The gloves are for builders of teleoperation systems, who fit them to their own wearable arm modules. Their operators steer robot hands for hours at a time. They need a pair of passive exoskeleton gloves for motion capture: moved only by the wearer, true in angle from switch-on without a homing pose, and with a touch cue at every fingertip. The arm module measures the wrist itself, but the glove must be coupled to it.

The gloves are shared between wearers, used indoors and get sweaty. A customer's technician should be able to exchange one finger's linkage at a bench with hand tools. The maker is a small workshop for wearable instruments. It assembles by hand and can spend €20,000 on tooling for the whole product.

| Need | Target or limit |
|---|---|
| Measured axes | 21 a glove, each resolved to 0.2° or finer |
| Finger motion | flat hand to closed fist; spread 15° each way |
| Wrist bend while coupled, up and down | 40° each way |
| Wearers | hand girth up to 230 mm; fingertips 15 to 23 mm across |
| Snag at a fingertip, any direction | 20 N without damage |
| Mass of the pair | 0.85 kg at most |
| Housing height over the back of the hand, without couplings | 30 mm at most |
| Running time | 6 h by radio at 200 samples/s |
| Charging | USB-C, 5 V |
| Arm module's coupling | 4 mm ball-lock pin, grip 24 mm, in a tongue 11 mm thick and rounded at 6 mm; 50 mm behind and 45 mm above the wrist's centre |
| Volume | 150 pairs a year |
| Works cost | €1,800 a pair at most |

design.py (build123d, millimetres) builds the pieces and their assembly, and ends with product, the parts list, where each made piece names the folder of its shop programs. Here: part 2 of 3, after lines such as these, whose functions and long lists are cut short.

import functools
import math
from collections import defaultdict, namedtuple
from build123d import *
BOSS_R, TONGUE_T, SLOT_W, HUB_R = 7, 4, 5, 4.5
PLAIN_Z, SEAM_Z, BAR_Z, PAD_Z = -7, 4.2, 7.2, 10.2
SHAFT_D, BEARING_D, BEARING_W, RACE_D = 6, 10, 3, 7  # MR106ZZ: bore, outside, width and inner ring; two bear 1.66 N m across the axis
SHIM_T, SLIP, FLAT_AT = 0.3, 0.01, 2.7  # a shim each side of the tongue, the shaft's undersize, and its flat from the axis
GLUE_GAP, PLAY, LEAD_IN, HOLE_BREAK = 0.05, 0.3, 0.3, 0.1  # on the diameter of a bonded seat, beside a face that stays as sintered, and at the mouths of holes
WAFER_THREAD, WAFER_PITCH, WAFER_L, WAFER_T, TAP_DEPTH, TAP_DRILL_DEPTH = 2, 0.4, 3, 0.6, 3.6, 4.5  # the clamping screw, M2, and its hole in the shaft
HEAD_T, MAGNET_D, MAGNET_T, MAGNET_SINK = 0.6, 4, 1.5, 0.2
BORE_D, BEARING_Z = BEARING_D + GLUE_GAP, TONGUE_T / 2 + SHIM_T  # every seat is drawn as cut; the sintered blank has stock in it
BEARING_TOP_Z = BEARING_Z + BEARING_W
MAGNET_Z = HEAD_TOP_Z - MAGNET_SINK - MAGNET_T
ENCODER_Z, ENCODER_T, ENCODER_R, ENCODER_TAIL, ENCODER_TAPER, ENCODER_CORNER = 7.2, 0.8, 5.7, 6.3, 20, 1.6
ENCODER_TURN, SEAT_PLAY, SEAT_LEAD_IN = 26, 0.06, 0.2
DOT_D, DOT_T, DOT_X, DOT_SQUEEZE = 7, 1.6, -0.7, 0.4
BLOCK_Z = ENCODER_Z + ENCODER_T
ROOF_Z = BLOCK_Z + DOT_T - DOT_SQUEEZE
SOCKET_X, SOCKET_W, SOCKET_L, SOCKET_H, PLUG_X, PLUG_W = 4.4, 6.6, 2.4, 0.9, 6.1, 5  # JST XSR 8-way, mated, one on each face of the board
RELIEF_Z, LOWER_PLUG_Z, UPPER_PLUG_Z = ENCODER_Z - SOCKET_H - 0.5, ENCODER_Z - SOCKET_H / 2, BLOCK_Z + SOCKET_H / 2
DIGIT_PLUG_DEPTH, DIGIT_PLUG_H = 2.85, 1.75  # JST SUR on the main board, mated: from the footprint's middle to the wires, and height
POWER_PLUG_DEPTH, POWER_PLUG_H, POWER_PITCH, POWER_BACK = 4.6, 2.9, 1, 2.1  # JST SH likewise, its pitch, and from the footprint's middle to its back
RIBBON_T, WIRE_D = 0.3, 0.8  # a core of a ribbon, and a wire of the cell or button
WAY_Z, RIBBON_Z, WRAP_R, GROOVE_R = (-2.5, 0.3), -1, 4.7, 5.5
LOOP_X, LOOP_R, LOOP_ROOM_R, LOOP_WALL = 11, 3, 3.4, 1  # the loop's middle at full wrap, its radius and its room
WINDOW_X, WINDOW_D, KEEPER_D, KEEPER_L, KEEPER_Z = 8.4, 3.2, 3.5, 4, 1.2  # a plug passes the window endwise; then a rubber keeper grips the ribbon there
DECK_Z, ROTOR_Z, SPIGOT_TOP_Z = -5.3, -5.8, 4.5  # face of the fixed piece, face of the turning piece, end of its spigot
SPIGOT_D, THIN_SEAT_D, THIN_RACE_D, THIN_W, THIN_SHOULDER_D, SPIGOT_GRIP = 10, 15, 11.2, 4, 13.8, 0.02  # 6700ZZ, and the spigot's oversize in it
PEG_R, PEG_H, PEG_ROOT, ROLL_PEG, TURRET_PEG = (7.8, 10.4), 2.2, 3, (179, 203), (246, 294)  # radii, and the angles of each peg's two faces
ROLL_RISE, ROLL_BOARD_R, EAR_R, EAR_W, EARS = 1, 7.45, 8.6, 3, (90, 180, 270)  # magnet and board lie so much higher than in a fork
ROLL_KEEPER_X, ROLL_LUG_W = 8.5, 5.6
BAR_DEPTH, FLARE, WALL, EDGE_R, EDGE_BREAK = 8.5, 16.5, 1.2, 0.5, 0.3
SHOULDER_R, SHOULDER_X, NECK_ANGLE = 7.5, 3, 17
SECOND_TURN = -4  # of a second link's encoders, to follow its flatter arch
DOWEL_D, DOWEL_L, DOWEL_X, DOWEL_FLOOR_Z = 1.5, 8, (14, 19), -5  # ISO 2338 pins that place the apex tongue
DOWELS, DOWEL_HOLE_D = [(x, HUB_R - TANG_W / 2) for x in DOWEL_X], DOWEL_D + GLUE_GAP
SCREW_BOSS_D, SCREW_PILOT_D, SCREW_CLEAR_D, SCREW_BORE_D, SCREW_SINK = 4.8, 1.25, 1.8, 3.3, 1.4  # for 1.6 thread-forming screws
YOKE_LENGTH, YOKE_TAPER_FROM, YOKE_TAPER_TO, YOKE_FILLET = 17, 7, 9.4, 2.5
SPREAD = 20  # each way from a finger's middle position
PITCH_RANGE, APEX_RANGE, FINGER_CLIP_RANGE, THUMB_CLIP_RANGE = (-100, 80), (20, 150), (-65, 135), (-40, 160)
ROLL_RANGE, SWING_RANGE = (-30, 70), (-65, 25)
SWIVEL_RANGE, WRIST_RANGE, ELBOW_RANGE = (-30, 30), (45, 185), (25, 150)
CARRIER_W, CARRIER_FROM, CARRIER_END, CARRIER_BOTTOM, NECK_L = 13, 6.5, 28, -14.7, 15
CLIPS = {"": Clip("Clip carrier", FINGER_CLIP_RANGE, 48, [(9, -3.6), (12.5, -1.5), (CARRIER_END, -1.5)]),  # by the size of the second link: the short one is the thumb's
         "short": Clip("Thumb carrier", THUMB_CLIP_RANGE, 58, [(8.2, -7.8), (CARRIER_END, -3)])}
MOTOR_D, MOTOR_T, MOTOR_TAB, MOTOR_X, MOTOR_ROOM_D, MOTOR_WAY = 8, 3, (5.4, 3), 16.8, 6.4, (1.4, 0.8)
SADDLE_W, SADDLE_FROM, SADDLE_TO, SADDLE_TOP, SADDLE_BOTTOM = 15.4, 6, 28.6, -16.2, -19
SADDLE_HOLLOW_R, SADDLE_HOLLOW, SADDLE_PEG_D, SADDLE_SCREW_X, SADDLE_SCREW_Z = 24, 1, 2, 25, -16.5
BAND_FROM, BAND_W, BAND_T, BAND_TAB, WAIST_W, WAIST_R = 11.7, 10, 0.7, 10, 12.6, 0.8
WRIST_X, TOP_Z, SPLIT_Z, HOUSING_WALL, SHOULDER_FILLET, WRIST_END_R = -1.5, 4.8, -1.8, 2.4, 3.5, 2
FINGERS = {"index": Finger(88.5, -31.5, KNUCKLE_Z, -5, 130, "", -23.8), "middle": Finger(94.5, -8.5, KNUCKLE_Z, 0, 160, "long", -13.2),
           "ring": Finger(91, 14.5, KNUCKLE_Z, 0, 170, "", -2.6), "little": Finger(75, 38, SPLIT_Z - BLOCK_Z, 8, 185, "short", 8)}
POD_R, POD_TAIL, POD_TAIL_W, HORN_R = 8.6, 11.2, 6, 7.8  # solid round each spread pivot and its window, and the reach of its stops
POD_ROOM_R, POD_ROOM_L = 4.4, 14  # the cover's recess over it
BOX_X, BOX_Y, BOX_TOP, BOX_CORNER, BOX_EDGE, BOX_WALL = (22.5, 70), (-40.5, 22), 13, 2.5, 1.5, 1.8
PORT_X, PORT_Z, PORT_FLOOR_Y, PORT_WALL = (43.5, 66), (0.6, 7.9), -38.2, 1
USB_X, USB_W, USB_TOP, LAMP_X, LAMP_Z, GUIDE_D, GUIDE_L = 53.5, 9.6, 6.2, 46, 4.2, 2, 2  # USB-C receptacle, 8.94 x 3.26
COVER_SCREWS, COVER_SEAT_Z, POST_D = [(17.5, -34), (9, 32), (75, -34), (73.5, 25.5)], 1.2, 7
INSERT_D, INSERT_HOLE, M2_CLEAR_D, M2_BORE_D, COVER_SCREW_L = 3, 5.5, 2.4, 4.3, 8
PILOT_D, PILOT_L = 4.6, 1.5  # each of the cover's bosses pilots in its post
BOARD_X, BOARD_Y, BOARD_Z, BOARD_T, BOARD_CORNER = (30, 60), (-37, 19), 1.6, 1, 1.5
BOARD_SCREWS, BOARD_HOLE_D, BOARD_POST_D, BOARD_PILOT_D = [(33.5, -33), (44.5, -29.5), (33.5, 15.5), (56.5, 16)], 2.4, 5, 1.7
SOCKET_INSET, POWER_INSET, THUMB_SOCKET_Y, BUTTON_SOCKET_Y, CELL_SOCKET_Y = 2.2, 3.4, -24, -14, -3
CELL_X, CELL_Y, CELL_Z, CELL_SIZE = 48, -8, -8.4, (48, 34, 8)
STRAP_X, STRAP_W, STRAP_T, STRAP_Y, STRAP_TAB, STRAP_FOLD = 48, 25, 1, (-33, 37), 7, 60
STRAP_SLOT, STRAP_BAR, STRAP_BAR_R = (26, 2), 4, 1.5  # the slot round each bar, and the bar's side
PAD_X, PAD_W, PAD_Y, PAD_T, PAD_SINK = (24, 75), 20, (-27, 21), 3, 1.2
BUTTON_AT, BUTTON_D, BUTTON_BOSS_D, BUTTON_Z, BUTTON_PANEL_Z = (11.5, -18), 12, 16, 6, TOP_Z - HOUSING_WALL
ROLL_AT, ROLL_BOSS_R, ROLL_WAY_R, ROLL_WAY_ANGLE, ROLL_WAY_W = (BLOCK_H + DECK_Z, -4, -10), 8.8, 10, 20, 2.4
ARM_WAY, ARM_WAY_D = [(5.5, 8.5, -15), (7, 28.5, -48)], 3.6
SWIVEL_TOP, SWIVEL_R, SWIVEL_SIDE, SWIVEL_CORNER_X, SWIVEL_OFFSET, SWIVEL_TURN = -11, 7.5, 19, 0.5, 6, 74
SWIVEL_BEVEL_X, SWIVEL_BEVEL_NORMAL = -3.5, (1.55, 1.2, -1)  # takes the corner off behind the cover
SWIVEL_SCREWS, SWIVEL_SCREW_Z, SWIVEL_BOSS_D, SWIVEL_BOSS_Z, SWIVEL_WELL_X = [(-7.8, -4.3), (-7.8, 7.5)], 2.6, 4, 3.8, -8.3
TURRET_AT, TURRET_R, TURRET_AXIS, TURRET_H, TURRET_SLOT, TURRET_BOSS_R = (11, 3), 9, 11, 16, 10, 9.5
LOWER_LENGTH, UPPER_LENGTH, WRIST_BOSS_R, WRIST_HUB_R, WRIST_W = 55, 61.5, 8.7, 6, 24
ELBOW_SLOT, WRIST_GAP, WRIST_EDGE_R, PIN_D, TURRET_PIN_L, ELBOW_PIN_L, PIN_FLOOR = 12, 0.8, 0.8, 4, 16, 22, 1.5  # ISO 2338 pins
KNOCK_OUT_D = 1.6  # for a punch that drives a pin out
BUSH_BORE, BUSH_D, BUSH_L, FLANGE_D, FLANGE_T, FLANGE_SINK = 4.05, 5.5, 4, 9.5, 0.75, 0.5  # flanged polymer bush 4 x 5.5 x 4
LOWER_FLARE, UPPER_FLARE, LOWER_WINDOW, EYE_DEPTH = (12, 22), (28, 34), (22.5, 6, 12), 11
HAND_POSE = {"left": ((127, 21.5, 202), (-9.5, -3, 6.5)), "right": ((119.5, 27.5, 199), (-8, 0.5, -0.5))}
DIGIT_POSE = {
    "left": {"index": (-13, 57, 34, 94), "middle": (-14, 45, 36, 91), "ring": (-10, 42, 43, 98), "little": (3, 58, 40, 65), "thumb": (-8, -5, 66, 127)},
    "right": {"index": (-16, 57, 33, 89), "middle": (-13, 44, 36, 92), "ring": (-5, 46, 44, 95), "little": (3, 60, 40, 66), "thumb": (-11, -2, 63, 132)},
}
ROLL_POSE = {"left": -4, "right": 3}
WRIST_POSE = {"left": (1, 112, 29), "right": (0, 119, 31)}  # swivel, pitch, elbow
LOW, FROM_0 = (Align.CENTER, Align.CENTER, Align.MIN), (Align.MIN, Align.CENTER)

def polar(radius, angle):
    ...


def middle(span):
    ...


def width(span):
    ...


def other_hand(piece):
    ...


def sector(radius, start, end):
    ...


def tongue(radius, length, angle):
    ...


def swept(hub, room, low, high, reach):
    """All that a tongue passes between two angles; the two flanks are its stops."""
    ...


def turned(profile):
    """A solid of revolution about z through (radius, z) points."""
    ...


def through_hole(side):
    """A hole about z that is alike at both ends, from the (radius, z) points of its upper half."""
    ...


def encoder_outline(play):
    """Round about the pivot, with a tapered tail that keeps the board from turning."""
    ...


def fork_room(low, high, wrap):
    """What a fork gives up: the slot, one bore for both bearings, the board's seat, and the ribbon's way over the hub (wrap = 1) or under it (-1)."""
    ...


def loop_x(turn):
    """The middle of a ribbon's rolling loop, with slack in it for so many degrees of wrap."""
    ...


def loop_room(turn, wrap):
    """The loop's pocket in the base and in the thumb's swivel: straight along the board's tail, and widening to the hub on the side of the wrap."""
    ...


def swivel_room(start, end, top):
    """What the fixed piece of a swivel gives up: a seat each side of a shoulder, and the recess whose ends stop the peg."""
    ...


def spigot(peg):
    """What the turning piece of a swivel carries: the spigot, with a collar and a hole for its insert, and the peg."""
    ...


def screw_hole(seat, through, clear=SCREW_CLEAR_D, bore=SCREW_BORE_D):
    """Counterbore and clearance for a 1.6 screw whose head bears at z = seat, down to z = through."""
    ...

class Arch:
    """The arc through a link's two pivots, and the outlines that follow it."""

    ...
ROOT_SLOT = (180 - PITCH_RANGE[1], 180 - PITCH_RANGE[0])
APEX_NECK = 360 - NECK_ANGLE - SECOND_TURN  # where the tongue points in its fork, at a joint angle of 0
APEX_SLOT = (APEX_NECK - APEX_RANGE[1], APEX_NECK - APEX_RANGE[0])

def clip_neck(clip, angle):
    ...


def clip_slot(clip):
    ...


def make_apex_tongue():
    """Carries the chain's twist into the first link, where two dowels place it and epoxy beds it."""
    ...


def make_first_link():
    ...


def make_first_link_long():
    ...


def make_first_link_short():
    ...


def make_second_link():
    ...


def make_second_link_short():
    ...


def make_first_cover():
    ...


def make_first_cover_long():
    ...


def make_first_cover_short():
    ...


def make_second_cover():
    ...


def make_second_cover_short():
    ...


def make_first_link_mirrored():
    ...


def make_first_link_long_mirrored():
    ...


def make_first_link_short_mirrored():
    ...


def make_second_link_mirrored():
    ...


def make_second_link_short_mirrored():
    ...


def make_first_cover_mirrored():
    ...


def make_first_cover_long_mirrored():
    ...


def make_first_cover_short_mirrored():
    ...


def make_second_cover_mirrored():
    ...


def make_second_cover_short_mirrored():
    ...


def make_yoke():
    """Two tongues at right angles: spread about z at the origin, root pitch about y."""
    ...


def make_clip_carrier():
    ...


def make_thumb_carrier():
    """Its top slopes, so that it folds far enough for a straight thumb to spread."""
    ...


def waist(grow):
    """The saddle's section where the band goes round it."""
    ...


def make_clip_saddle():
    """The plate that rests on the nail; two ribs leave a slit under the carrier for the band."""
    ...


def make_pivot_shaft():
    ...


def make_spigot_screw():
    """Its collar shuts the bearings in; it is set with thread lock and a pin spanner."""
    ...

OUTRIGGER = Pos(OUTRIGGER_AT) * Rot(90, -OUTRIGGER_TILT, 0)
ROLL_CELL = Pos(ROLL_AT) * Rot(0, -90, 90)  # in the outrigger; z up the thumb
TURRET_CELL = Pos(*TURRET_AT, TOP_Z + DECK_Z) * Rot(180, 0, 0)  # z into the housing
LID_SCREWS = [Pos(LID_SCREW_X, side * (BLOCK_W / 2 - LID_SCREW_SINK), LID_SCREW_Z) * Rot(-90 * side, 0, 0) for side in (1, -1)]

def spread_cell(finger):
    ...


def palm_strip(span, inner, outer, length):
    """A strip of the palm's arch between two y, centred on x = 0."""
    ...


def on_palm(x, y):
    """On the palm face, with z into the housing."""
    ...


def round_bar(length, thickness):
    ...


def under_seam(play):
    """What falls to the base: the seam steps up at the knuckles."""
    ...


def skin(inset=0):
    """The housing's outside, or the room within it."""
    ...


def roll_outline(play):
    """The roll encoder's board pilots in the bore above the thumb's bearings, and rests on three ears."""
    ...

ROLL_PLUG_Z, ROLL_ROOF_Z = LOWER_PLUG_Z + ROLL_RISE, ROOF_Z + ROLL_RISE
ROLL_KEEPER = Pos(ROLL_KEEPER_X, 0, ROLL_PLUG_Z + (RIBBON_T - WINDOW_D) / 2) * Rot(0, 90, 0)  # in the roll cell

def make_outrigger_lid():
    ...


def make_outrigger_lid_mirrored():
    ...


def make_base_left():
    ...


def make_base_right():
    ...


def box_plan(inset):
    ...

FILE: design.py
@functools.cache
def make_housing_cover_left():
    with BuildPart() as part:
        extrude(box_plan(0), amount=BOX_TOP - SPLIT_Z)
        fillet(part.faces().sort_by(Axis.Z)[-1].edges(), BOX_EDGE)
        add(skin())
        add([under_seam(PLAY), skin(HOUSING_WALL)], mode=Mode.SUBTRACT)
        extrude(box_plan(BOX_WALL), amount=BOX_TOP - BOX_WALL - SPLIT_Z, mode=Mode.SUBTRACT)
        with Locations((middle(PORT_X), BOX_Y[0] + 1, BOARD_Z - 2)):  # the port's back wall
            Box(width(PORT_X) + 2, PORT_FLOOR_Y + PORT_WALL - BOX_Y[0] - 1, BOX_TOP - BOARD_Z + 1, align=(Align.CENTER, Align.MIN, Align.MIN))
        with BuildSketch(Plane.XZ.offset(-PORT_FLOOR_Y)):
            with Locations((middle(PORT_X), middle(PORT_Z))):
                RectangleRounded(width(PORT_X), width(PORT_Z), 1)
        extrude(amount=5, mode=Mode.SUBTRACT)
        with Locations((USB_X, PORT_FLOOR_Y, USB_TOP)):
            Box(USB_W, 2, 8, align=(Align.CENTER, Align.MIN, Align.MAX), mode=Mode.SUBTRACT)
        with Locations(Pos(LAMP_X, PORT_FLOOR_Y, LAMP_Z) * Rot(90, 0, 0)):
            Cylinder((GUIDE_D + PLAY) / 2, 4, mode=Mode.SUBTRACT)
        with Locations((*BUTTON_AT, BUTTON_PANEL_Z)):
            Cylinder(BUTTON_BOSS_D / 2, BUTTON_Z - BUTTON_PANEL_Z, align=LOW)
            Cylinder(BUTTON_D / 2 + PLAY, BUTTON_Z, align=LOW, mode=Mode.SUBTRACT)
        swing = [face + limit for face, limit in zip(TURRET_PEG, SWIVEL_RANGE)]
        extrude(TURRET_CELL * Pos(0, 0, DECK_Z + 1) * sector(PEG_R[1] + 2, swing[0] - 15, swing[1] + 15), amount=PEG_H + 0.5)
        with Locations(TURRET_CELL):
            with Locations((0, 0, DECK_Z + 1)):
                Cylinder(TURRET_BOSS_R, SPIGOT_TOP_Z - DECK_Z - 1, align=LOW)
            add(swivel_room(*swing, SPIGOT_TOP_Z), mode=Mode.SUBTRACT)
        with Locations(*[(x, y, SPLIT_Z) for x, y in COVER_SCREWS]):
            Cylinder(POST_D / 2, TOP_Z - HOUSING_WALL - SPLIT_Z + 0.1, align=LOW)
            Cylinder(PILOT_D / 2, 2 * (PILOT_L - PLAY))
            Cylinder(M2_CLEAR_D / 2, 2 * COVER_SCREW_L, mode=Mode.SUBTRACT)
            with Locations((0, 0, COVER_SEAT_Z - SPLIT_Z)):
                Cylinder(M2_BORE_D / 2, 10, align=LOW, mode=Mode.SUBTRACT)
        for finger in FINGERS.values():  # over each encoder board, for its foam dot, socket and lead
            extrude(spread_cell(finger) * Pos(0, 0, BLOCK_Z) * tongue(POD_ROOM_R, POD_ROOM_L, ENCODER_TURN), amount=ROOF_Z - BLOCK_Z, mode=Mode.SUBTRACT)
    return part.part


def make_housing_cover_right():
    return other_hand(make_housing_cover_left())


def make_hand_pad():
    return palm_strip(PAD_Y, PAD_SINK - PAD_T, PAD_SINK, PAD_W)


# ---------------------------------------------------------------- thumb swivel: z along the swing axis, x down the thumb

SWIVEL_ROLL = Pos(SWIVEL_TOP + ROTOR_Z, SWIVEL_OFFSET, 0) * Rot(0, -90, 90)
SWIVEL_WAY = (SWIVEL_ROLL * Pos(polar(ROLL_WAY_R, ROLL_WAY_ANGLE) + (0, 0, ROTOR_Z))).position  # where the roll joint's ribbon comes in
SWING_SLOT = [360 + limit - SWIVEL_TURN for limit in SWING_RANGE]


def swivel_outline(inset=0):
    radius, corner = SWIVEL_R - inset, Vector(SWIVEL_CORNER_X - inset, SWIVEL_SIDE - inset)
    touch = polar(radius, math.degrees(math.atan2(corner.Y, corner.X) - math.acos(radius / corner.length)))
    with BuildSketch() as sketch:
        with BuildLine():
            ThreePointArc((0, -radius), polar(radius, -45), touch)
            Polyline(touch, corner, (SWIVEL_TOP + inset, corner.Y), (SWIVEL_TOP + inset, -radius), (0, -radius))
        make_face()
        fillet(sketch.vertices().group_by(Axis.Y)[-1] + sketch.vertices().filter_by(lambda v: v.X < -1 and v.Y < 0), 1.5 - inset)
        if inset:
            with Locations(*SWIVEL_SCREWS):
                Circle(SWIVEL_BOSS_D / 2 + PLAY, mode=Mode.SUBTRACT)
    return sketch.sketch


@functools.cache
def make_thumb_swivel():
    with BuildPart() as part:
        extrude(Plane.XY.offset(PLAIN_Z) * swivel_outline(), amount=BLOCK_Z - PLAIN_Z)
        fillet(part.faces().sort_by(Axis.Z)[0].edges(), EDGE_R)
        split(bisect_by=Plane((SWIVEL_BEVEL_X, SWIVEL_SIDE, PLAIN_Z), z_dir=SWIVEL_BEVEL_NORMAL), keep=Keep.BOTTOM)
        with Locations(SWIVEL_ROLL):
            add(spigot(ROLL_PEG))
        with Locations((SWIVEL_WELL_X, SWIVEL_WAY.Y, SWIVEL_WAY.Z)):  # the ribbon comes in and rises here
            Sphere(WINDOW_D / 2 + 0.1, mode=Mode.SUBTRACT)
            Cylinder(WINDOW_D / 2, 2 * BLOCK_Z, align=LOW, mode=Mode.SUBTRACT)
            Cylinder(WINDOW_D / 2 - 0.1, SWIVEL_WELL_X - SWIVEL_TOP, rotation=(0, -90, 0), align=LOW, mode=Mode.SUBTRACT)
        with Locations(Rot(0, 0, SWIVEL_TURN)):
            add([fork_room(*SWING_SLOT, 1), loop_room(width(SWING_SLOT), 1)], mode=Mode.SUBTRACT)
        with Locations(*[(x, y, SWIVEL_BOSS_Z) for x, y in SWIVEL_SCREWS]):
            Cylinder((SWIVEL_BOSS_D + PLAY) / 2, BLOCK_Z, align=LOW, mode=Mode.SUBTRACT)
        with Locations(*[Pos(at) * Rot(180, 0, 0) for at in SWIVEL_SCREWS]):
            add(screw_hole(-SWIVEL_SCREW_Z, -BLOCK_Z), mode=Mode.SUBTRACT)
    return part.part


@functools.cache
def make_swivel_cover():
    with BuildPart() as part:
        extrude(Plane.XY.offset(BLOCK_Z) * swivel_outline(), amount=PAD_Z - BLOCK_Z)
        fillet(part.faces().sort_by(Axis.Z)[-1].edges(), EDGE_R)
        extrude(Plane.XY.offset(BLOCK_Z) * swivel_outline(WALL), amount=ROOF_Z - BLOCK_Z, mode=Mode.SUBTRACT)
        with Locations(*[(x, y, SWIVEL_BOSS_Z) for x, y in SWIVEL_SCREWS]):
            Cylinder(SWIVEL_BOSS_D / 2, BLOCK_Z - SWIVEL_BOSS_Z, align=LOW)
            Cylinder(SCREW_PILOT_D / 2, ROOF_Z - SWIVEL_BOSS_Z - 0.2, align=LOW, mode=Mode.SUBTRACT)
    return part.part


def make_thumb_swivel_mirrored():
    return other_hand(make_thumb_swivel())


def make_swivel_cover_mirrored():
    return other_hand(make_swivel_cover())


# ---------------------------------------------------------------- wrist linkage

def pin_hole(across):
    """A seat for a dowel pin, open to +z, in a fork of that width."""
    radius, floor, punch = (PIN_D + GLUE_GAP) / 2, PIN_FLOOR - across / 2, KNOCK_OUT_D / 2
    return turned([(0, -across / 2), (punch, -across / 2), (punch, floor), (radius, floor), (radius, across / 2 - 2 * LEAD_IN), (radius + 2 * LEAD_IN, across / 2), (0, across / 2 + 1)])


def hub_seat(across):
    """For a flanged bush in each face of a tongue."""
    seat, flange, floor = (BUSH_D + GLUE_GAP) / 2, FLANGE_D / 2 + PLAY, across / 2 - FLANGE_SINK
    return through_hole([(seat, floor - LEAD_IN), (seat + LEAD_IN, floor), (flange, floor), (flange, across / 2), (0, across / 2)])


def wrist_link(length, tongue_t, flare):
    """A bar that widens from a tongue to a round fork."""
    end, half = length + WRIST_BOSS_R, WRIST_W / 2
    with BuildPart() as part:
        with BuildSketch() as side:
            add(tongue(WRIST_HUB_R, length, 0))
            with Locations((length, 0)):
                Circle(WRIST_BOSS_R)
            fillet(side.vertices().filter_by(lambda v: 1 < v.X < length), 8)
        extrude(amount=half, both=True)
        with BuildSketch(Plane.XZ):
            upper = [(-WRIST_HUB_R, tongue_t / 2), (flare[0], tongue_t / 2), (flare[1], half), (end, half)]
            Polygon(*[(x, -z) for x, z in upper], *upper[::-1], align=None)
        extrude(amount=WRIST_BOSS_R + 1, both=True, mode=Mode.INTERSECT)
        fillet(part.edges().filter_by(lambda e: abs((e @ 0.5 - e @ 0).normalized().Z) < 0.9 and abs((e @ 0.5 - e @ 0).normalized().Y) < 0.999), WRIST_EDGE_R)
        add(hub_seat(tongue_t), mode=Mode.SUBTRACT)
    return part.part


LOWER_T, UPPER_T = TURRET_SLOT - WRIST_GAP, ELBOW_SLOT - WRIST_GAP


@functools.cache
def make_wrist_lower_link():
    with BuildPart() as part:
        add(wrist_link(LOWER_LENGTH, LOWER_T, LOWER_FLARE))
        with Locations((LOWER_LENGTH, 0)):
            add(pin_hole(WRIST_W), mode=Mode.SUBTRACT)
        slot = swept(WRIST_HUB_R, WRIST_HUB_R + 0.5, 180 + ELBOW_RANGE[0], 180 + ELBOW_RANGE[1], UPPER_FLARE[0] + 1)
        extrude(Pos(LOWER_LENGTH, 0) * slot, amount=ELBOW_SLOT / 2, both=True, mode=Mode.SUBTRACT)
        with BuildSketch(Plane.XZ):
            with Locations((LOWER_WINDOW[0], 0)):
                RectangleRounded(*LOWER_WINDOW[1:], 2)
        extrude(amount=WRIST_BOSS_R, both=True, mode=Mode.SUBTRACT)
    return part.part


def make_wrist_lower_link_mirrored():
    return other_hand(make_wrist_lower_link())


def make_wrist_upper_link():
    """Its free fork takes the arm module's tongue and that module's 4 mm ball-lock pin, which goes right through, about 50 behind the wrist's centre and 45 above it."""
    radius, half = (PIN_D + GLUE_GAP) / 2, WRIST_W / 2
    with BuildPart() as part:
        add(wrist_link(UPPER_LENGTH, UPPER_T, UPPER_FLARE))
        with Locations((UPPER_LENGTH, 0)):
            add(through_hole([(radius, half - LEAD_IN), (radius + LEAD_IN, half), (0, half)]), mode=Mode.SUBTRACT)
        with Locations((UPPER_LENGTH - EYE_DEPTH, 0)):
            Box(2 * EYE_DEPTH, 3 * WRIST_BOSS_R, ELBOW_SLOT, align=(Align.MIN, Align.CENTER, Align.CENTER), mode=Mode.SUBTRACT)
    return part.part


TURRET_PITCH = Pos(0, 0, TURRET_AXIS) * Rot(-90, 0, 0)  # z toward the little finger
TURRET_SWIVEL = Pos(0, 0, ROTOR_Z) * Rot(180, 0, 0)  # z into the housing


@functools.cache
def make_wrist_turret():
    with BuildPart() as part:
        Cylinder(TURRET_R, TURRET_H, align=LOW)
        fillet(part.faces().sort_by(Axis.Z)[-1].edges(), 3)
        slot = swept(WRIST_HUB_R, WRIST_HUB_R + 0.5, -WRIST_RANGE[1], -WRIST_RANGE[0], 20)
        extrude(TURRET_PITCH * slot, amount=TURRET_SLOT / 2, both=True, mode=Mode.SUBTRACT)
        with Locations(TURRET_PITCH):
            add(pin_hole(2 * TURRET_R), mode=Mode.SUBTRACT)
        with Locations(TURRET_SWIVEL):
            add(spigot(TURRET_PEG))
    return part.part


def make_wrist_turret_mirrored():
    return other_hand(make_wrist_turret())


# ---------------------------------------------------------------- boards

def make_encoder_board():
    with BuildPart() as part:
        extrude(encoder_outline(0), amount=ENCODER_T, dir=(0, 0, 1))
    return part.part


def make_roll_encoder_board():
    with BuildPart() as part:
        extrude(roll_outline(0), amount=ENCODER_T, dir=(0, 0, 1))
    return part.part


def make_main_board_left():
    with BuildPart() as part:
        with BuildSketch():
            with Locations((middle(BOARD_X), middle(BOARD_Y))):
                RectangleRounded(width(BOARD_X), width(BOARD_Y), BOARD_CORNER)
            with Locations(*BOARD_SCREWS):
                Circle(BOARD_HOLE_D / 2, mode=Mode.SUBTRACT)
        extrude(amount=BOARD_T)
    return part.part


def make_main_board_right():
    return other_hand(make_main_board_left())


# ---------------------------------------------------------------- bought pieces

def make_ring(bore, outside, wide):
    return turned([(bore / 2, 0), (outside / 2, 0), (outside / 2, wide), (bore / 2, wide)])


def make_outer_ring(race, outside, wide):
    """With its balls and shields."""
    bore, shield, rim = race / 2 + 0.03, outside / 2 - 0.4, outside / 2
    return turned([(bore, 0.1), (shield, 0.1), (shield, 0), (rim, 0), (rim, wide), (shield, wide), (shield, wide - 0.1), (bore, wide - 0.1)])


def make_bush():
    """From the underside of its flange."""
    end = FLANGE_T - BUSH_L
    return turned([(BUSH_BORE / 2, end), (BUSH_D / 2, end), (BUSH_D / 2, 0), (FLANGE_D / 2, 0), (FLANGE_D / 2, FLANGE_T), (BUSH_BORE / 2, FLANGE_T)])


def make_disc(diameter, length, edge=0):
    with BuildPart() as part:
        Cylinder(diameter / 2, length, align=LOW)
        if edge:
            chamfer(part.edges().filter_by(GeomType.CIRCLE), edge)
    return part.part


def make_motor():
    """A coin, with the tab of its leads at its adhesive face."""
    with BuildPart() as part:
        add(make_disc(MOTOR_D, MOTOR_T, 0.2))
        with Locations((0, 0, MOTOR_T)):
            Box(*MOTOR_TAB, 0.6, align=(Align.MAX, Align.CENTER, Align.MAX))
    return part.part


def make_tapping_screw(diameter, length):
    head, high = 0.95 * diameter, 0.83 * diameter
    with BuildPart() as part:
        add(turned([(0, -length), (0.1 * diameter, -length), (diameter / 2, 0.8 * diameter - length), (diameter / 2, 0), (head, 0), (head, 0.6 * high), (0.68 * head, high), (0, high)]))
        with Locations((0, 0, high)):
            for turn in (0, 90):
                Box(diameter, diameter / 4, diameter / 1.2, rotation=(0, 0, turn), mode=Mode.SUBTRACT)
    return part.part


def make_wafer_screw():
    radius = WAFER_THREAD / 2
    with BuildPart() as part:
        add(turned([(0, -WAFER_L), (radius - 0.2, -WAFER_L), (radius, 0.2 - WAFER_L), (radius, 0), (RACE_D / 2, 0), (RACE_D / 2, WAFER_T), (0, WAFER_T)]))
        with BuildSketch(Plane.XY.offset(WAFER_T)):
            RegularPolygon(0.7, 6)
        extrude(amount=-0.8, mode=Mode.SUBTRACT)
    return part.part


def make_cover_screw():
    with BuildPart() as part:
        add(turned([(0, -COVER_SCREW_L), (0.75, -COVER_SCREW_L), (1, 0.25 - COVER_SCREW_L), (1, 0), (1.9, 0), (1.9, 1.8), (1.75, 2), (0, 2)]))
        with BuildSketch(Plane.XY.offset(2)):
            RegularPolygon(0.75, 6, major_radius=False)
        extrude(amount=-1.1, mode=Mode.SUBTRACT)
    return part.part


def make_insert(thread, length):
    return turned([(thread / 2, -length), (thread / 2 + 0.5, -length), (thread / 2 + 0.5, 0), (thread / 2, 0)])


def make_connector(across, high, back, front):
    # A side-entry socket, its wires toward +x. Its keyed plug, which comes out with its lead, is drawn in one with it
    with BuildPart() as part:
        with Locations((-back, 0)):
            Box(2 * back, across, high, align=(Align.MIN, Align.CENTER, Align.MIN))
        with Locations((back, 0, 0.2)):
            Box(front - back, across - 1.6, high - 0.3, align=(Align.MIN, Align.CENTER, Align.MIN))
    return part.part


def make_power_connector(ways):
    return make_connector((ways + 2) * POWER_PITCH, POWER_PLUG_H, POWER_BACK, POWER_PLUG_DEPTH)


def make_cell():
    with BuildPart() as part:
        Box(*CELL_SIZE, align=LOW)
        fillet(part.edges().filter_by(Axis.X), 2)
    return part.part


def make_button():
    return turned([(0, -11), (4, -11), (4, -9), (BUTTON_D / 2, -9), (BUTTON_D / 2, 0), (6.9, 0), (6.9, 0.6), (5.6, 1.6), (4.6, 1.6), (4.6, 1.2), (4.3, 1.2), (4.3, 2.2), (3, 2.5), (0, 2.6)])


def make_button_nut():
    with BuildPart() as part:
        with BuildSketch():
            RegularPolygon(7, 6, major_radius=False, rotation=30)
            Circle(BUTTON_D / 2, mode=Mode.SUBTRACT)
        extrude(amount=2)
    return part.part


def make_palm_strap():
    # Threaded over both bars. Its ends go round a hand of up to 240 in girth and close on each other; here they lie folded flat, with a tab to pull
    near, far = STRAP_Y
    with BuildPart() as part:
        with Locations(*[on_palm(0, y) for y in STRAP_Y]):
            add(round_bar(STRAP_W, STRAP_T))
        add(palm_strip(STRAP_Y, -STRAP_T, STRAP_T + 0.1, STRAP_W), mode=Mode.SUBTRACT)
        add(palm_strip((near + STRAP_BAR / 2, far - STRAP_BAR / 2), STRAP_T + 0.1, 2 * STRAP_T, STRAP_W))
        add(palm_strip((near - 0.1, far + 0.1), -STRAP_T, STRAP_T - 0.05, STRAP_W))
        add(palm_strip((near - STRAP_TAB, near), -STRAP_T, -0.1, STRAP_W))
        add(palm_strip((far - STRAP_FOLD, far), -2 * STRAP_T, -STRAP_T / 2, STRAP_W))
    return part.part


def make_finger_band():
    # It goes round the saddle and a fingertip or thumb of 14 to 24 across, and closes on itself; here it is wound two and a half times round the saddle, with its tab up
    level = (SADDLE_TOP + SADDLE_BOTTOM) / 2
    with BuildPart() as part:
        extrude(waist(3 * BAND_T), amount=BAND_W)
        split(bisect_by=Plane.XY.offset(level), keep=Keep.BOTTOM)
        extrude(waist(2 * BAND_T), amount=BAND_W)
        extrude(waist(0), amount=BAND_W, mode=Mode.SUBTRACT)
        with Locations((0, WAIST_W / 2 + 3 * BAND_T, level)):
            Box(BAND_W, BAND_T, BAND_TAB, align=(Align.MIN, Align.MAX, Align.MIN))
    return part.part


# ---------------------------------------------------------------- where the copies stand, and how they hold together

class Frame:
    """A place on a body. With side = -1 its y runs the other way, so one description serves both hands."""

    def __init__(self, at, side, body):
        self.at, self.side, self.body = at, side, body

    def to(self, x=0, y=0, z=0, rx=0, ry=0, rz=0, body=None):
        s = self.side
        return Frame(self.at * Pos(x, s * y, z) * Rot(s * rx, ry, s * rz), s, body or self.body)

    def on(self, location):
        return self.to(*location.position, *location.orientation)

    def mirrored(self):
        return Frame(self.at, -self.side, self.body)

    def point(self, x=0, y=0, z=0):
        return self.to(x, y, z).at.position

    def way(self, x=0, y=0, z=1):
        return (self.point(x, y, z) - self.point()).normalized()


places, bodies, joins, joints, stops, cables = defaultdict(list), defaultdict(list, gloves=[]), [], [], [], []


def put(piece, frame):
    places[piece].append(frame.at)
    bodies[frame.body].append(name := f"{piece}-{len(places[piece])}")
    return name


def put_handed(piece, frame):
    return put(piece + " mirrored" * (frame.side < 0), frame)


def step(copies, frame, way=(0, 0, 1), travel=15):
    return {"put": [copies] if isinstance(copies, str) else list(copies), "from": frame.way(*way), "travel": travel}


def group(name, steps):
    return {"group": name, "steps": steps}


def hinge(name, fixed, moving, axis, angle, limits, between, after=None):
    """Angles grow about the z of the frame axis, in its own handedness."""
    span = [limit - angle for limit in limits]
    holder = "hand"  # the wearer's fingers hold the digits; the wrist linkage is held by the arm module's pin
    joints.append({"name": name, "type": "hinge", "on": fixed, "moves": moving, "at": axis.point(), "axis": axis.way() * axis.side, "range": span, "holds_by": holder, **({"after": after} if after else {})})
    stops.extend({"joint": name, "at": end, "between": between} for end in span)


def bearing(kind, frame, inner_body, seat):
    """Nylon would creep out of a press fit round the outer ring, so it is set with retaining compound."""
    outer, inner = put(f"{kind} outer ring", frame), put(f"{kind} inner ring", frame.to(body=inner_body))
    joins.append([outer, seat, "glue"])
    return [outer, inner]


def with_magnet(holder, frame, rise=0):
    """The steps that bond a magnet into a shaft or screw, and put the two in."""
    magnet = put("Sensor magnet", frame.to(z=MAGNET_Z + rise))
    joins.append([magnet, holder, "glue"])
    return [group(f"{holder} with magnet", [{"put": [holder]}, step(magnet, frame)]), step(f"@{holder} with magnet", frame, travel=20)]


def encoder(piece, ray):
    """The steps that lay an encoder board in its seat, chip down, over the magnet."""
    back, face = ray.to(z=BLOCK_Z), ray.to(z=ENCODER_Z, rx=180)
    board, dot = put(piece, back.to(rx=180)), put("Foam dot", back.to(DOT_X))
    lower, upper = [put("Encoder connector", side.to(SOCKET_X)) for side in (face, back)]
    joins.extend([[lower, board, "solder"], [upper, board, "solder"], [dot, board, "glue"]])
    return [group(f"{board} with sockets", [{"put": [board]}, step(lower, face), step([upper, dot], back)]), step(f"@{board} with sockets", ray)]


def keeper(frame, holder):
    cord = put("Lead keeper", frame)
    joins.append([cord, holder, "press"])
    return cord


Pivot = namedtuple("Pivot", "shims before after")  # the steps on the tongue, those in the fork before it goes in, and those after it


def pivot(cell, fork, hub, tongue_piece, bonded=False):
    """The screw and the first bearing, the tongue between its shims, the second bearing, the shaft, the board. In a nylon tongue the shaft is bonded as well."""
    hub = hub if hub.way().dot(cell.way()) > 0 else hub.to(rx=180)
    faces, ray = (hub, hub.to(rx=180)), cell.to(rz=ENCODER_TURN)
    shaft, screw = put("Pivot shaft", hub), put("Pivot screw", faces[1].to(z=BEARING_TOP_Z))
    shims = [put("Shim", face.to(z=TONGUE_T / 2)) for face in faces]
    joins.extend([piece, tongue_piece, "glue"] for piece in shims + [shaft] * bonded)
    tail, head = [bearing("Pivot bearing", cell.to(z=z), hub.body, fork) for z in (-BEARING_TOP_Z, BEARING_Z)]
    return Pivot([step(shim, face, travel=5) for shim, face in zip(shims, faces)], [step(screw, cell, travel=20), step(tail, cell, travel=20)],
                 [step(head, cell), *with_magnet(shaft, hub), *encoder("Encoder board", ray), step(keeper(ray.to(WINDOW_X, z=KEEPER_Z), fork), cell)])


def swivel_parts(cell, fixed, rotor, turning):
    """The step that sets a spigot's insert, those that put the two bearings in from opposite faces, and the screw."""
    insert, screw = put("Spigot insert", rotor.to(z=SPIGOT_TOP_Z)), put("Spigot screw", rotor)
    joins.append([insert, turning, "press"])  # heat-set
    frames = cell.to(z=SPIGOT_TOP_Z - THIN_W), cell.to(z=DECK_Z + THIN_W, rx=180)
    pairs = [bearing("Thin bearing", frame, rotor.body, fixed) for frame in frames]
    joins.extend([inner, turning, "press"] for _, inner in pairs)
    return step(insert, rotor), [step(pair, frame, travel=12) for pair, frame in zip(pairs, frames)], screw


def cable(*legs, d=RIBBON_T, cores=7):
    """Each leg is a frame and points in it; a point is passed in the direction from the one before to the one after."""
    path = [(frame.body, frame.point(*p)) for frame, *points in legs for p in points]
    runs = [Vector(), *[(end - start).normalized() for (_, start), (_, end) in zip(path, path[1:])], Vector()]
    cables.append({"d": d, "cores": cores, "finish": "black rubber", "through": [[body, p, (runs[k] + runs[k + 1]).normalized()] for k, (body, p) in enumerate(path)]})


def backward(legs):
    return [(frame, *points[::-1]) for frame, *points in legs[::-1]]


def round_hub(cell, slot, neck, wrap, pocket=None):
    """From an encoder's lower plug: down past the keeper, through the rolling loop and round the hub, as far as the flank of a tongue that points toward neck.
    In a link, pocket is its frame and arch."""
    ray = cell.to(rz=ENCODER_TURN)
    frame, place = (pocket[0], pocket[1].middle) if pocket else (ray, Vector)
    spare, flank = (slot[1] - neck, neck - 90) if wrap > 0 else (neck - slot[0], neck - 270)
    side, level = WINDOW_X + (WINDOW_D - RIBBON_T) / 2 - 0.05, Vector(0, 0, RIBBON_Z)
    loop = [place(loop_x(spare) + at.X, wrap * at.Y) + level for at in [polar(LOOP_R, a) for a in (-80, -40, 0, 45, 90)]]
    return [(ray, (PLUG_X, 0, LOWER_PLUG_Z), (WINDOW_X - 0.3, 0, LOWER_PLUG_Z), (side - 0.1, 0, KEEPER_Z + KEEPER_L), (side, 0, KEEPER_Z + KEEPER_L - 1.2), (side, 0, KEEPER_Z), (side + 0.1, -wrap * 0.9, RIBBON_Z + 0.4)),
            (frame, *loop, place(WINDOW_X, wrap * LOOP_R) + level),
            (cell, *[polar(WRAP_R, a) + level for a in range(ENCODER_TURN + 75 * wrap, int(flank) - 15 * wrap, 35 * wrap)])]


def down_ramp(cell, frame, arch):
    """From an encoder's upper plug into the hollow of the link's cover."""
    ramp = [(10, 0.6, UPPER_PLUG_Z), (12, 0.4, UPPER_PLUG_Z), (14.7, 1, 6.1), (16.6, 1.8, 5.1)]
    return [(cell.to(rz=ENCODER_TURN), (PLUG_X, 0, UPPER_PLUG_Z)), (frame, *[arch.at(along, out) + (0, 0, z) for along, out, z in ramp])]

def along_link(frame, arch):
    """In that hollow, to the back side of the far screw."""
    start, end, count = 22, arch.run - 21.5, 3
    return frame, *[arch.at(start + (end - start) * k / count, min(4.6, 3.2 + k)) + (0, 0, SEAM_Z + 0.9) for k in range(count + 1)]


def over_yoke(yoke):
    """Taped to the flank of one tongue, a quarter turn round the waist, and taped to the flank of the other."""
    runs = (0, 2, YOKE_TAPER_FROM - 1.2)
    return yoke, *[(x, WRAP_R, RIBBON_Z) for x in runs], (7.5, 4.5, -1.7), (YOKE_LENGTH / 2, 3.3, -3.3), (9.5, 1.7, -4.5), *[(YOKE_LENGTH - x, -RIBBON_Z, -WRAP_R) for x in runs[::-1]]


def digit(name, cell, holder, root, pose, limits, first_size, second_size, mirrored_links, after):
    """A yoke in the holder's fork, two links and a clip. Gives the steps that build the chain and hang it in."""
    swing, pitch, apex, clip = pose
    arch_1, arch_2, tip_kind = Arch(first_size, True), Arch(second_size, False), CLIPS[second_size]
    yoke = root.to(rz=swing, body=f"{name} yoke")
    handed = yoke.mirrored() if mirrored_links else yoke
    plane = handed.to(YOKE_LENGTH, rx=90)
    first = plane.to(rz=pitch, body=f"{name} first link")
    second = first.to(arch_1.length, rz=apex - 180, body=f"{name} second link")
    far_end = second.to(arch_2.length, rz=180).mirrored()
    near_cell, far_cell = second.to(rz=SECOND_TURN), far_end.to(rz=SECOND_TURN)
    tip = second.to(arch_2.length, rz=clip, body=f"{name} clip")
    nail, neck = tip.to(rx=-90), tip.to(rz=-tip_kind.neck)
    flank = first.to(arch_1.length, rz=180 - NECK_ANGLE)

    apex_tongue = put("Apex tongue", flank.to(rx=90 + 90 * flank.side))
    dowels = [put("Tongue dowel", flank.to(x, -y, -DOWEL_L / 2)) for x, y in DOWELS]
    yoke_piece, carrier_piece, saddle = put("Yoke", yoke), put(tip_kind.piece, nail), put("Clip saddle", nail)
    link_1, cover_1 = [put_handed(f"First {kind} {first_size}".strip(), first) for kind in ("link", "cover")]
    link_2, cover_2 = [put_handed(f"Second {kind} {second_size}".strip(), second) for kind in ("link", "cover")]
    screws_1, screws_2 = [[put("Link screw", frame.to(at.X, at.Y, seat)) for at, seat in arch.screws] for frame, arch in ((first, arch_1), (second, arch_2))]
    motor, band = put("Vibration motor", nail.to(MOTOR_X, z=CARRIER_BOTTOM)), put("Finger band", nail.to(BAND_FROM))
    saddle_screw = put("Saddle screw", nail.to(SADDLE_SCREW_X, z=SADDLE_SCREW_Z, rx=180))
    joins.extend([[motor, carrier_piece, "glue"], *[[piece, link_1, "glue"] for piece in (apex_tongue, *dowels)]])

    spread_pivot, root_pivot = pivot(cell, holder, yoke, yoke_piece), pivot(first, link_1, plane.to(rz=180), yoke_piece)
    apex_pivot, clip_pivot = pivot(near_cell, link_2, flank, apex_tongue), pivot(far_cell, link_2, tip, carrier_piece, True)
    opened = {f"{name} apex": 110 - apex}
    hinge(f"{name} spread", cell.body, yoke.body, root, swing, limits, [yoke_piece, holder], after)
    hinge(f"{name} pitch", yoke.body, first.body, plane, pitch, PITCH_RANGE, [link_1, yoke_piece], None if mirrored_links else opened)
    hinge(f"{name} apex", first.body, second.body, second, apex, APEX_RANGE, [link_2, apex_tongue])
    hinge(f"{name} clip", second.body, tip.body, tip, clip, tip_kind.limits, [carrier_piece, link_2], opened)

    turn = 360 - cell_turn(cell, root)
    cable(*round_hub(cell, [turn + limit for limit in limits], turn + swing, 1 if mirrored_links else -1), over_yoke(handed), *backward(round_hub(first, ROOT_SLOT, 180 - pitch, -1, (first, arch_1))))
    beside_tongue = [(x, -WRAP_R - 0.3, z) for x, z in ((15.5, 5.1), (12.4, 4), (8.8, 0.2), (6.5, RIBBON_Z))]
    cable(*down_ramp(first, first, arch_1), along_link(first, arch_1), (flank, *beside_tongue, (2, -WRAP_R - 0.1, RIBBON_Z), (0, -WRAP_R - 0.1, RIBBON_Z)), *backward(round_hub(near_cell, APEX_SLOT, APEX_NECK - apex, 1, (second, arch_2))))
    to_plug, (_, *ramp) = down_ramp(far_cell, far_end, arch_2)
    cable(*down_ramp(near_cell, second, arch_2), along_link(second, arch_2), (far_end, arch_2.at(17.5, 3.9) + (0, 0, SEAM_Z + 0.9), *ramp[-2::-1]), to_plug)
    tab, groove, slant = MOTOR_X - MOTOR_TAB[0], CARRIER_BOTTOM + MOTOR_WAY[1] / 2, math.radians(tip_kind.neck)
    heel = (-groove - WRAP_R * math.cos(slant)) / math.sin(slant)  # along the neck's underside, to the motor's groove
    turn_in = Vector(heel, 0, -WRAP_R).rotate(Axis.Y, tip_kind.neck) + (0.8, 0, 0)
    cable(*round_hub(far_cell, clip_slot(tip_kind), clip_neck(tip_kind, clip), -1, (far_end, arch_2)), (neck, (0, -WRAP_R, RIBBON_Z), (2, -WRAP_R, RIBBON_Z), (heel - 0.8, -WRAP_R, 0)),
          (nail, turn_in, (tab - 1.8, 0, groove + 0.1), (tab + 0.2, 0, CARRIER_BOTTOM + MOTOR_T - 0.6)), cores=2)

    down = (0, 0, -1)
    steps = [
        group(f"{name} saddle", [{"put": [saddle]}, {"put": [band], "in_place": "wound"}]),
        group(f"{name} fingertip", [{"put": [carrier_piece]}, *clip_pivot.shims, step(motor, nail, down), step(f"@{name} saddle", nail, down), step(saddle_screw, nail, down)]),
        group(f"{name} shimmed yoke", [{"put": [yoke_piece]}, *spread_pivot.shims, *root_pivot.shims]),
        group(f"{name} root", [{"put": [link_1]}, step(apex_tongue, flank, (-1, 0, 0), 20), step(dowels, flank), *apex_pivot.shims,
                               *root_pivot.before, step(f"@{name} shimmed yoke", plane, (-1, 0, 0), 20), *root_pivot.after]),
        group(f"{name} chain", [{"put": [link_2]}, *clip_pivot.before, *apex_pivot.before, step(f"@{name} fingertip", neck, (1, 0, 0), 20), *clip_pivot.after,
                                step(f"@{name} root", flank, (1, 0, 0), 20), *apex_pivot.after, step([cover_1, cover_2], second), step(screws_1 + screws_2, second)]),
    ]
    return [*steps, *spread_pivot.before, step(f"@{name} chain", yoke, (1, 0, 0), 20), *spread_pivot.after]


def cell_turn(cell, root):
    """The angle of an encoder cell about its axis, from the straight-ahead of its digit."""
    way = cell.way(1, 0, 0)
    return math.degrees(math.atan2(way.dot(root.way(0, 1, 0)), way.dot(root.way(1, 0, 0)))) % 360


def thumb(hand_name, hand, base):
    name, roll, block = f"{hand_name} thumb", ROLL_POSE[hand_name], hand.on(OUTRIGGER)
    cell = block.on(ROLL_CELL)
    rotor = cell.to(rz=-roll, body=f"{name} swivel")
    frame = rotor.on(SWIVEL_ROLL.inverse())
    swivel, cover = put_handed("Thumb swivel", frame), put_handed("Swivel cover", frame)
    screws = [put("Link screw", frame.to(x, y, SWIVEL_SCREW_Z, rx=180)) for x, y in SWIVEL_SCREWS]
    lid, lid_screws = put_handed("Outrigger lid", block), [(put("Lid screw", block.on(at)), block.on(at)) for at in LID_SCREWS]
    setting, bearings, spigot_screw = swivel_parts(cell, base, rotor, swivel)
    well = frame.to(SWIVEL_WELL_X, SWIVEL_WAY.Y)
    lower_keeper, upper_keeper = keeper(well.to(z=KEEPER_Z), swivel), keeper(cell.on(ROLL_KEEPER), base)
    hinge(f"{name} roll", hand.body, rotor.body, cell.to(rx=180), roll, ROLL_RANGE, [swivel, base], {f"{name} apex": 140 - DIGIT_POSE[hand_name]["thumb"][2]})
    swing_cell = frame.to(rz=SWIVEL_TURN)
    chain = digit(name, swing_cell, swivel, frame, DIGIT_POSE[hand_name]["thumb"], SWING_RANGE, "", "short", True, None)

    way, side, upper_z = polar(ROLL_WAY_R, ROLL_WAY_ANGLE), (WINDOW_D - RIBBON_T) / 2 - 0.1, UPPER_PLUG_Z + ROLL_RISE
    cable((cell, *[(x, 0, ROLL_PLUG_Z - 0.1) for x in (PLUG_X, ROLL_KEEPER_X + KEEPER_L - 1, ROLL_KEEPER_X + KEEPER_L + 0.5)], (16.2, 0, 6), (17, 0.4, 2.4), (14.6, 1.4, -0.4)),
          (rotor, (way.X + 1, way.Y - 0.3, -1.6), (way.X, way.Y, DECK_Z + 1)),
          (well, (-1.2, 0, SWIVEL_WAY.Z), (0.6, 0, SWIVEL_WAY.Z + 1.6), (side, 0, KEEPER_Z), (side, 0, KEEPER_Z + 1), (side, 0, KEEPER_Z + KEEPER_L), (1, 0, BLOCK_Z - 0.6), (2.4, 0, UPPER_PLUG_Z + 0.1)),
          (swing_cell.to(rz=ENCODER_TURN), (PLUG_X + 6, 0.4, UPPER_PLUG_Z), (PLUG_X, 0, UPPER_PLUG_Z)))
    start, end = [Vector(p) for p in ARM_WAY]
    cable((hand, (BOARD_X[0] + SOCKET_INSET - DIGIT_PLUG_DEPTH, THUMB_SOCKET_Y, BOARD_Z + BOARD_T + DIGIT_PLUG_H / 2), (26, THUMB_SOCKET_Y, 2.8), (21, -23.5, -2), (13, -23.5, -5.6)),
          (block, end, start + (end - start) / 8), (cell, (14, 3.4, 7.6), (13.4, 0.8, upper_z), (ROLL_KEEPER_X + 2, 0, upper_z), (PLUG_X, 0, upper_z)))
    return [group(name, [{"put": [swivel]}, setting, *chain, step(lower_keeper, frame), step(cover, frame), step(screws, frame, (0, 0, -1))]), *bearings, step(f"@{name}", cell, (0, 0, -1), 12),
            *with_magnet(spigot_screw, rotor, ROLL_RISE), *encoder("Roll encoder board", cell.to(z=ROLL_RISE)),
            {"put": [upper_keeper], "path": [cell.way(1, 0, 0) * (KEEPER_L + 0.5), cell.way() * 10]}, step(lid, cell), *[step(screw, at) for screw, at in lid_screws]]


def wrist(hand_name, hand, cover):
    """The linkage that couples the glove to the arm module, which measures the wrist. Gives the steps that build it on the housing's cover."""
    name, (swivel, pitch, elbow) = f"{hand_name} wrist", WRIST_POSE[hand_name]
    cell = hand.on(TURRET_CELL)
    rotor = cell.to(rz=swivel, body=f"{name} turret")
    foot = rotor.to(z=ROTOR_Z, rx=180)
    axis = foot.on(TURRET_PITCH)
    lower = axis.to(rz=-pitch, body=f"{name} lower link")
    knee = lower.to(LOWER_LENGTH)
    upper = knee.to(rz=180 + elbow, body=f"{name} upper link")
    turret, link_1, link_2 = put_handed("Wrist turret", foot), put_handed("Wrist lower link", lower), put("Wrist upper link", upper)
    setting, bearings, spigot_screw = swivel_parts(cell, cover, rotor, turret)

    def pinned(piece, fork, fork_piece, across, hub, hub_piece, thick):
        faces = [hub.to(rx=turn).to(z=thick / 2 - FLANGE_SINK) for turn in (0, 180)]
        pin, bushes = put(piece, fork.to(z=PIN_FLOOR - across / 2)), [put("Wrist bush", face) for face in faces]
        joins.extend([[pin, fork_piece, "glue"], *[[bush, hub_piece, "glue"] for bush in bushes]])
        return [step(bush, face) for bush, face in zip(bushes, faces)], step(pin, fork, travel=25)

    root_bushes, root_pin = pinned("Turret pin", axis, turret, 2 * TURRET_R, lower, link_1, LOWER_T)
    elbow_bushes, elbow_pin = pinned("Elbow pin", knee, link_1, WRIST_W, upper, link_2, UPPER_T)
    hinge(f"{name} swivel", hand.body, rotor.body, cell, swivel, SWIVEL_RANGE, [turret, cover], {f"{name} elbow": 90 - elbow})
    hinge(f"{name} pitch", rotor.body, lower.body, axis.to(rx=180), pitch, WRIST_RANGE, [link_1, turret], {f"{name} elbow": 140 - elbow})
    hinge(f"{name} elbow", lower.body, upper.body, knee, elbow, ELBOW_RANGE, [link_2, link_1])
    return [group(f"{name} upper", [{"put": [link_2]}, *elbow_bushes]),
            group(f"{name} links", [{"put": [link_1]}, *root_bushes, step(f"@{name} upper", upper, (1, 0, 0), 40), elbow_pin]),
            group(name, [{"put": [turret]}, setting, step(f"@{name} links", lower, (1, 0, 0), 25), root_pin]),
            *bearings, step(f"@{name}", hand, travel=12), step(spigot_screw, cell, travel=20)]


def glove(hand_name, side):
    """Places one glove, and gives its base and its order of assembly."""
    (x, y, z), (yaw, pitch, roll) = HAND_POSE[hand_name]
    hand = Frame(Rot(0, 0, -90), side, "gloves").to(-y, x, z, rz=90).to(ry=90).to(rz=yaw).to(ry=pitch).to(rx=roll)
    base, cover, pose = put(f"Base {hand_name}", hand), put(f"Housing cover {hand_name}", hand), DIGIT_POSE[hand_name]
    inserts = [put("Insert", hand.to(x, y, SPLIT_Z - PILOT_L)) for x, y in COVER_SCREWS]
    cover_screws = [put("Cover screw", hand.to(x, y, COVER_SEAT_Z)) for x, y in COVER_SCREWS]
    about = 90 - 90 * side  # pads and strap serve the right hand turned about
    pads = [put("Hand pad", hand.to(x, rz=about)) for x in PAD_X]
    strap, cell = put("Palm strap", hand.to(STRAP_X, rz=about)), put("Cell", hand.to(CELL_X, CELL_Y, CELL_Z))
    board, top = put(f"Main board {hand_name}", hand.to(z=BOARD_Z)), hand.to(z=BOARD_Z + BOARD_T)
    board_screws = [put("Board screw", top.to(x, y)) for x, y in BOARD_SCREWS]
    front, rear = BOARD_X[1] - SOCKET_INSET, BOARD_X[0] + SOCKET_INSET
    sockets = [*[put("Digit connector", top.to(front, f.socket_y)) for f in FINGERS.values()], put("Digit connector", top.to(rear, THUMB_SOCKET_Y, rz=180)),
               *[put(piece, top.to(BOARD_X[0] + POWER_INSET, y, rz=180)) for piece, y in (("Button connector", BUTTON_SOCKET_Y), ("Power connector", CELL_SOCKET_Y))]]
    button, nut = put("Power button", hand.to(*BUTTON_AT, BUTTON_Z)), put("Button nut", hand.to(*BUTTON_AT, BUTTON_PANEL_Z - 2))
    guide = put("Light guide", hand.to(LAMP_X, PORT_FLOOR_Y, LAMP_Z, rx=-90))
    joins.extend([*[[piece, base, "glue"] for piece in (*pads, cell)], *[[socket, board, "solder"] for socket in sockets], [guide, cover, "glue"]])  # the cell on stretch-release tape
    joins.extend([insert, base, "press"] for insert in inserts)  # heat-set

    steps = [{"put": [base]}, step(inserts, hand), {"put": [strap], "in_place": "threaded"}, step(pads, hand, (0, 0, -1))]
    names = list(FINGERS)
    for k, (name, finger) in enumerate(FINGERS.items()):
        aside = {f"{hand_name} {other} spread": FINGERS[other].middle + math.copysign(SPREAD, n - k) - pose[other][0] for n, other in enumerate(names) if n != k}
        spread = hand.on(spread_cell(finger))
        steps += digit(f"{hand_name} {name}", spread, base, hand.to(finger.x, finger.y, finger.z), pose[name], (finger.middle - SPREAD, finger.middle + SPREAD), finger.first, "", False, aside)
        out, plug = BOARD_Z + BOARD_T + DIGIT_PLUG_H / 2, front + DIGIT_PLUG_DEPTH
        detour = [(67.4, 11, 1.4), (63, 21, -0.6), (60.6, 27, -1.9)] if name == "little" else [(69, finger.socket_y + (finger.y - finger.socket_y) / 5, 1.4)]
        cable((hand, (plug, finger.socket_y, out), (plug + 2, finger.socket_y, out - 0.2), *detour), (spread.to(rz=ENCODER_TURN), (POD_ROOM_L + 0.5, 0, BLOCK_Z - 0.6), (POD_TAIL, 0, UPPER_PLUG_Z), (PLUG_X, 0, UPPER_PLUG_Z)))
    steps += thumb(hand_name, hand, base)
    plug_x, plug_z = BOARD_X[0] + POWER_INSET - POWER_PLUG_DEPTH, BOARD_Z + BOARD_T + POWER_PLUG_H / 2
    for pin in (-1, 0, 1):  # plus, thermistor and minus
        cable((hand.to(y=CELL_SOCKET_Y + pin * POWER_PITCH), (CELL_X - CELL_SIZE[0] / 2, 0, -4.4), (22.4, 0, -4.1), (20.3, 0, -2.5), (20.3, 0, -0.1), (22.4, 0, 1.4), (25, 0, 2.1), (plug_x, 0, plug_z)), d=WIRE_D, cores=1)
    for pin in (-1, 1):  # long enough to be plugged in with the cover lying beside the base; the slack lies over the board
        over, y = BOX_TOP - BOX_WALL - 1.6, BUTTON_AT[1]
        slack = [(19.5, y - 0.3, -3.4), (23.6, y - 1, 0), (26.6, y - 2, 6), (32, y - 3, over), (47, y - 3, over), (52.5 - pin, y + 2.5, over), (47, y + 8 - 2 * pin, over), (35, y + 7 - 2 * pin, over)]
        bight = [(plug_x + at.X, 0, (over + plug_z) / 2 + at.Y) for at in [polar((over - plug_z) / 2, a) for a in range(90, 271, 45)]]
        cable((hand.to(y=pin), (BUTTON_AT[0] + 3.9, y, -4), *slack), (hand.to(y=BUTTON_SOCKET_Y - pin * POWER_PITCH / 2), *bight), d=WIRE_D, cores=1)
    steps += [step(cell, hand, travel=20), group(f"{hand_name} board", [{"put": [board]}, step(sockets, hand)]), step(f"@{hand_name} board", hand), step(board_screws, hand),
              group(f"{hand_name} cover", [{"put": [cover]}, step(guide, hand, (0, -1, 0), 8), step(button, hand), step(nut, hand, (0, 0, -1)), *wrist(hand_name, hand, cover)]),
              step(f"@{hand_name} cover", hand), step(cover_screws, hand)]
    return base, steps


def gesture(seconds, **hands):
    move = {}
    for hand, pose in DIGIT_POSE.items():
        digits, roll, linkage = hands.get(hand, (pose, ROLL_POSE[hand], WRIST_POSE[hand]))
        for name, angles in digits.items():
            move |= {f"{hand} {name} {axis}": to - at for axis, to, at in zip(("spread", "pitch", "apex", "clip"), angles, pose[name])}
        move |= {f"{hand} wrist {axis}": to - at for axis, to, at in zip(("swivel", "pitch", "elbow"), linkage, WRIST_POSE[hand])}
        move[f"{hand} thumb roll"] = roll - ROLL_POSE[hand]
    return {"move": move, "seconds": seconds}


if __name__ == "__main__":
    gloves = {"left": glove("left", 1), "right": glove("right", -1)}

    def copies(piece, shape):
        return [at * shape for at in places[piece]]

    assembly = Compound(children=[
        *copies("Base left", make_base_left()),  # Base left
        *copies("Base right", make_base_right()),  # Base right
        *copies("Housing cover left", make_housing_cover_left()),  # Housing cover left
        *copies("Housing cover right", make_housing_cover_right()),  # Housing cover right
        *copies("Outrigger lid", make_outrigger_lid()),  # Outrigger lid
        *copies("Outrigger lid mirrored", make_outrigger_lid_mirrored()),  # Outrigger lid mirrored
        *copies("Thumb swivel", make_thumb_swivel()),  # Thumb swivel
        *copies("Thumb swivel mirrored", make_thumb_swivel_mirrored()),  # Thumb swivel mirrored
        *copies("Swivel cover", make_swivel_cover()),  # Swivel cover
        *copies("Swivel cover mirrored", make_swivel_cover_mirrored()),  # Swivel cover mirrored
        *copies("Yoke", make_yoke()),  # Yoke
        *copies("Apex tongue", make_apex_tongue()),  # Apex tongue
        *copies("First link", make_first_link()),  # First link
        *copies("First link mirrored", make_first_link_mirrored()),  # First link mirrored
        *copies("First link long", make_first_link_long()),  # First link long
        *copies("First link long mirrored", make_first_link_long_mirrored()),  # First link long mirrored
        *copies("First link short", make_first_link_short()),  # First link short
        *copies("First link short mirrored", make_first_link_short_mirrored()),  # First link short mirrored
        *copies("First cover", make_first_cover()),  # First cover
        *copies("First cover mirrored", make_first_cover_mirrored()),  # First cover mirrored
        *copies("First cover long", make_first_cover_long()),  # First cover long
        *copies("First cover long mirrored", make_first_cover_long_mirrored()),  # First cover long mirrored
        *copies("First cover short", make_first_cover_short()),  # First cover short
        *copies("First cover short mirrored", make_first_cover_short_mirrored()),  # First cover short mirrored
        *copies("Second link", make_second_link()),  # Second link
        *copies("Second link mirrored", make_second_link_mirrored()),  # Second link mirrored
        *copies("Second link short", make_second_link_short()),  # Second link short
        *copies("Second link short mirrored", make_second_link_short_mirrored()),  # Second link short mirrored
        *copies("Second cover", make_second_cover()),  # Second cover
        *copies("Second cover mirrored", make_second_cover_mirrored()),  # Second cover mirrored
        *copies("Second cover short", make_second_cover_short()),  # Second cover short
        *copies("Second cover short mirrored", make_second_cover_short_mirrored()),  # Second cover short mirrored
        *copies("Clip carrier", make_clip_carrier()),  # Clip carrier
        *copies("Thumb carrier", make_thumb_carrier()),  # Thumb carrier
        *copies("Clip saddle", make_clip_saddle()),  # Clip saddle
        *copies("Finger band", make_finger_band()),  # Finger band
        *copies("Wrist turret", make_wrist_turret()),  # Wrist turret
        *copies("Wrist turret mirrored", make_wrist_turret_mirrored()),  # Wrist turret mirrored
        *copies("Wrist lower link", make_wrist_lower_link()),  # Wrist lower link
        *copies("Wrist lower link mirrored", make_wrist_lower_link_mirrored()),  # Wrist lower link mirrored
        *copies("Wrist upper link", make_wrist_upper_link()),  # Wrist upper link
        *copies("Hand pad", make_hand_pad()),  # Hand pad
        *copies("Pivot shaft", make_pivot_shaft()),  # Pivot shaft
        *copies("Spigot screw", make_spigot_screw()),  # Spigot screw
        *copies("Encoder board", make_encoder_board()),  # Encoder board
        *copies("Roll encoder board", make_roll_encoder_board()),  # Roll encoder board
        *copies("Main board left", make_main_board_left()),  # Main board left
        *copies("Main board right", make_main_board_right()),  # Main board right
        *copies("Pivot bearing outer ring", make_outer_ring(RACE_D, BEARING_D, BEARING_W)),  # Pivot bearing outer ring
        *copies("Pivot bearing inner ring", make_ring(SHAFT_D, RACE_D, BEARING_W)),  # Pivot bearing inner ring
        *copies("Thin bearing outer ring", make_outer_ring(THIN_RACE_D, THIN_SEAT_D, THIN_W)),  # Thin bearing outer ring
        *copies("Thin bearing inner ring", make_ring(SPIGOT_D, THIN_RACE_D, THIN_W)),  # Thin bearing inner ring
        *copies("Shim", make_ring(SHAFT_D + 0.1, RACE_D, SHIM_T)),  # Shim
        *copies("Pivot screw", make_wafer_screw()),  # Pivot screw
        *copies("Wrist bush", make_bush()),  # Wrist bush
        *copies("Foam dot", make_disc(DOT_D, DOT_T)),  # Foam dot
        *copies("Lead keeper", make_disc(KEEPER_D, KEEPER_L)),  # Lead keeper
        *copies("Tongue dowel", make_disc(DOWEL_D, DOWEL_L, 0.2)),  # Tongue dowel
        *copies("Sensor magnet", make_disc(MAGNET_D, MAGNET_T, 0.15)),  # Sensor magnet
        *copies("Vibration motor", make_motor()),  # Vibration motor
        *copies("Turret pin", make_disc(PIN_D, TURRET_PIN_L, 0.4)),  # Turret pin
        *copies("Elbow pin", make_disc(PIN_D, ELBOW_PIN_L, 0.4)),  # Elbow pin
        *copies("Light guide", make_disc(GUIDE_D, GUIDE_L, 0.1)),  # Light guide
        *copies("Encoder connector", make_connector(SOCKET_W, SOCKET_H, SOCKET_L / 2, PLUG_X - SOCKET_X)),  # Encoder connector
        *copies("Digit connector", make_connector(8.6, DIGIT_PLUG_H, 1.35, DIGIT_PLUG_DEPTH)),  # Digit connector
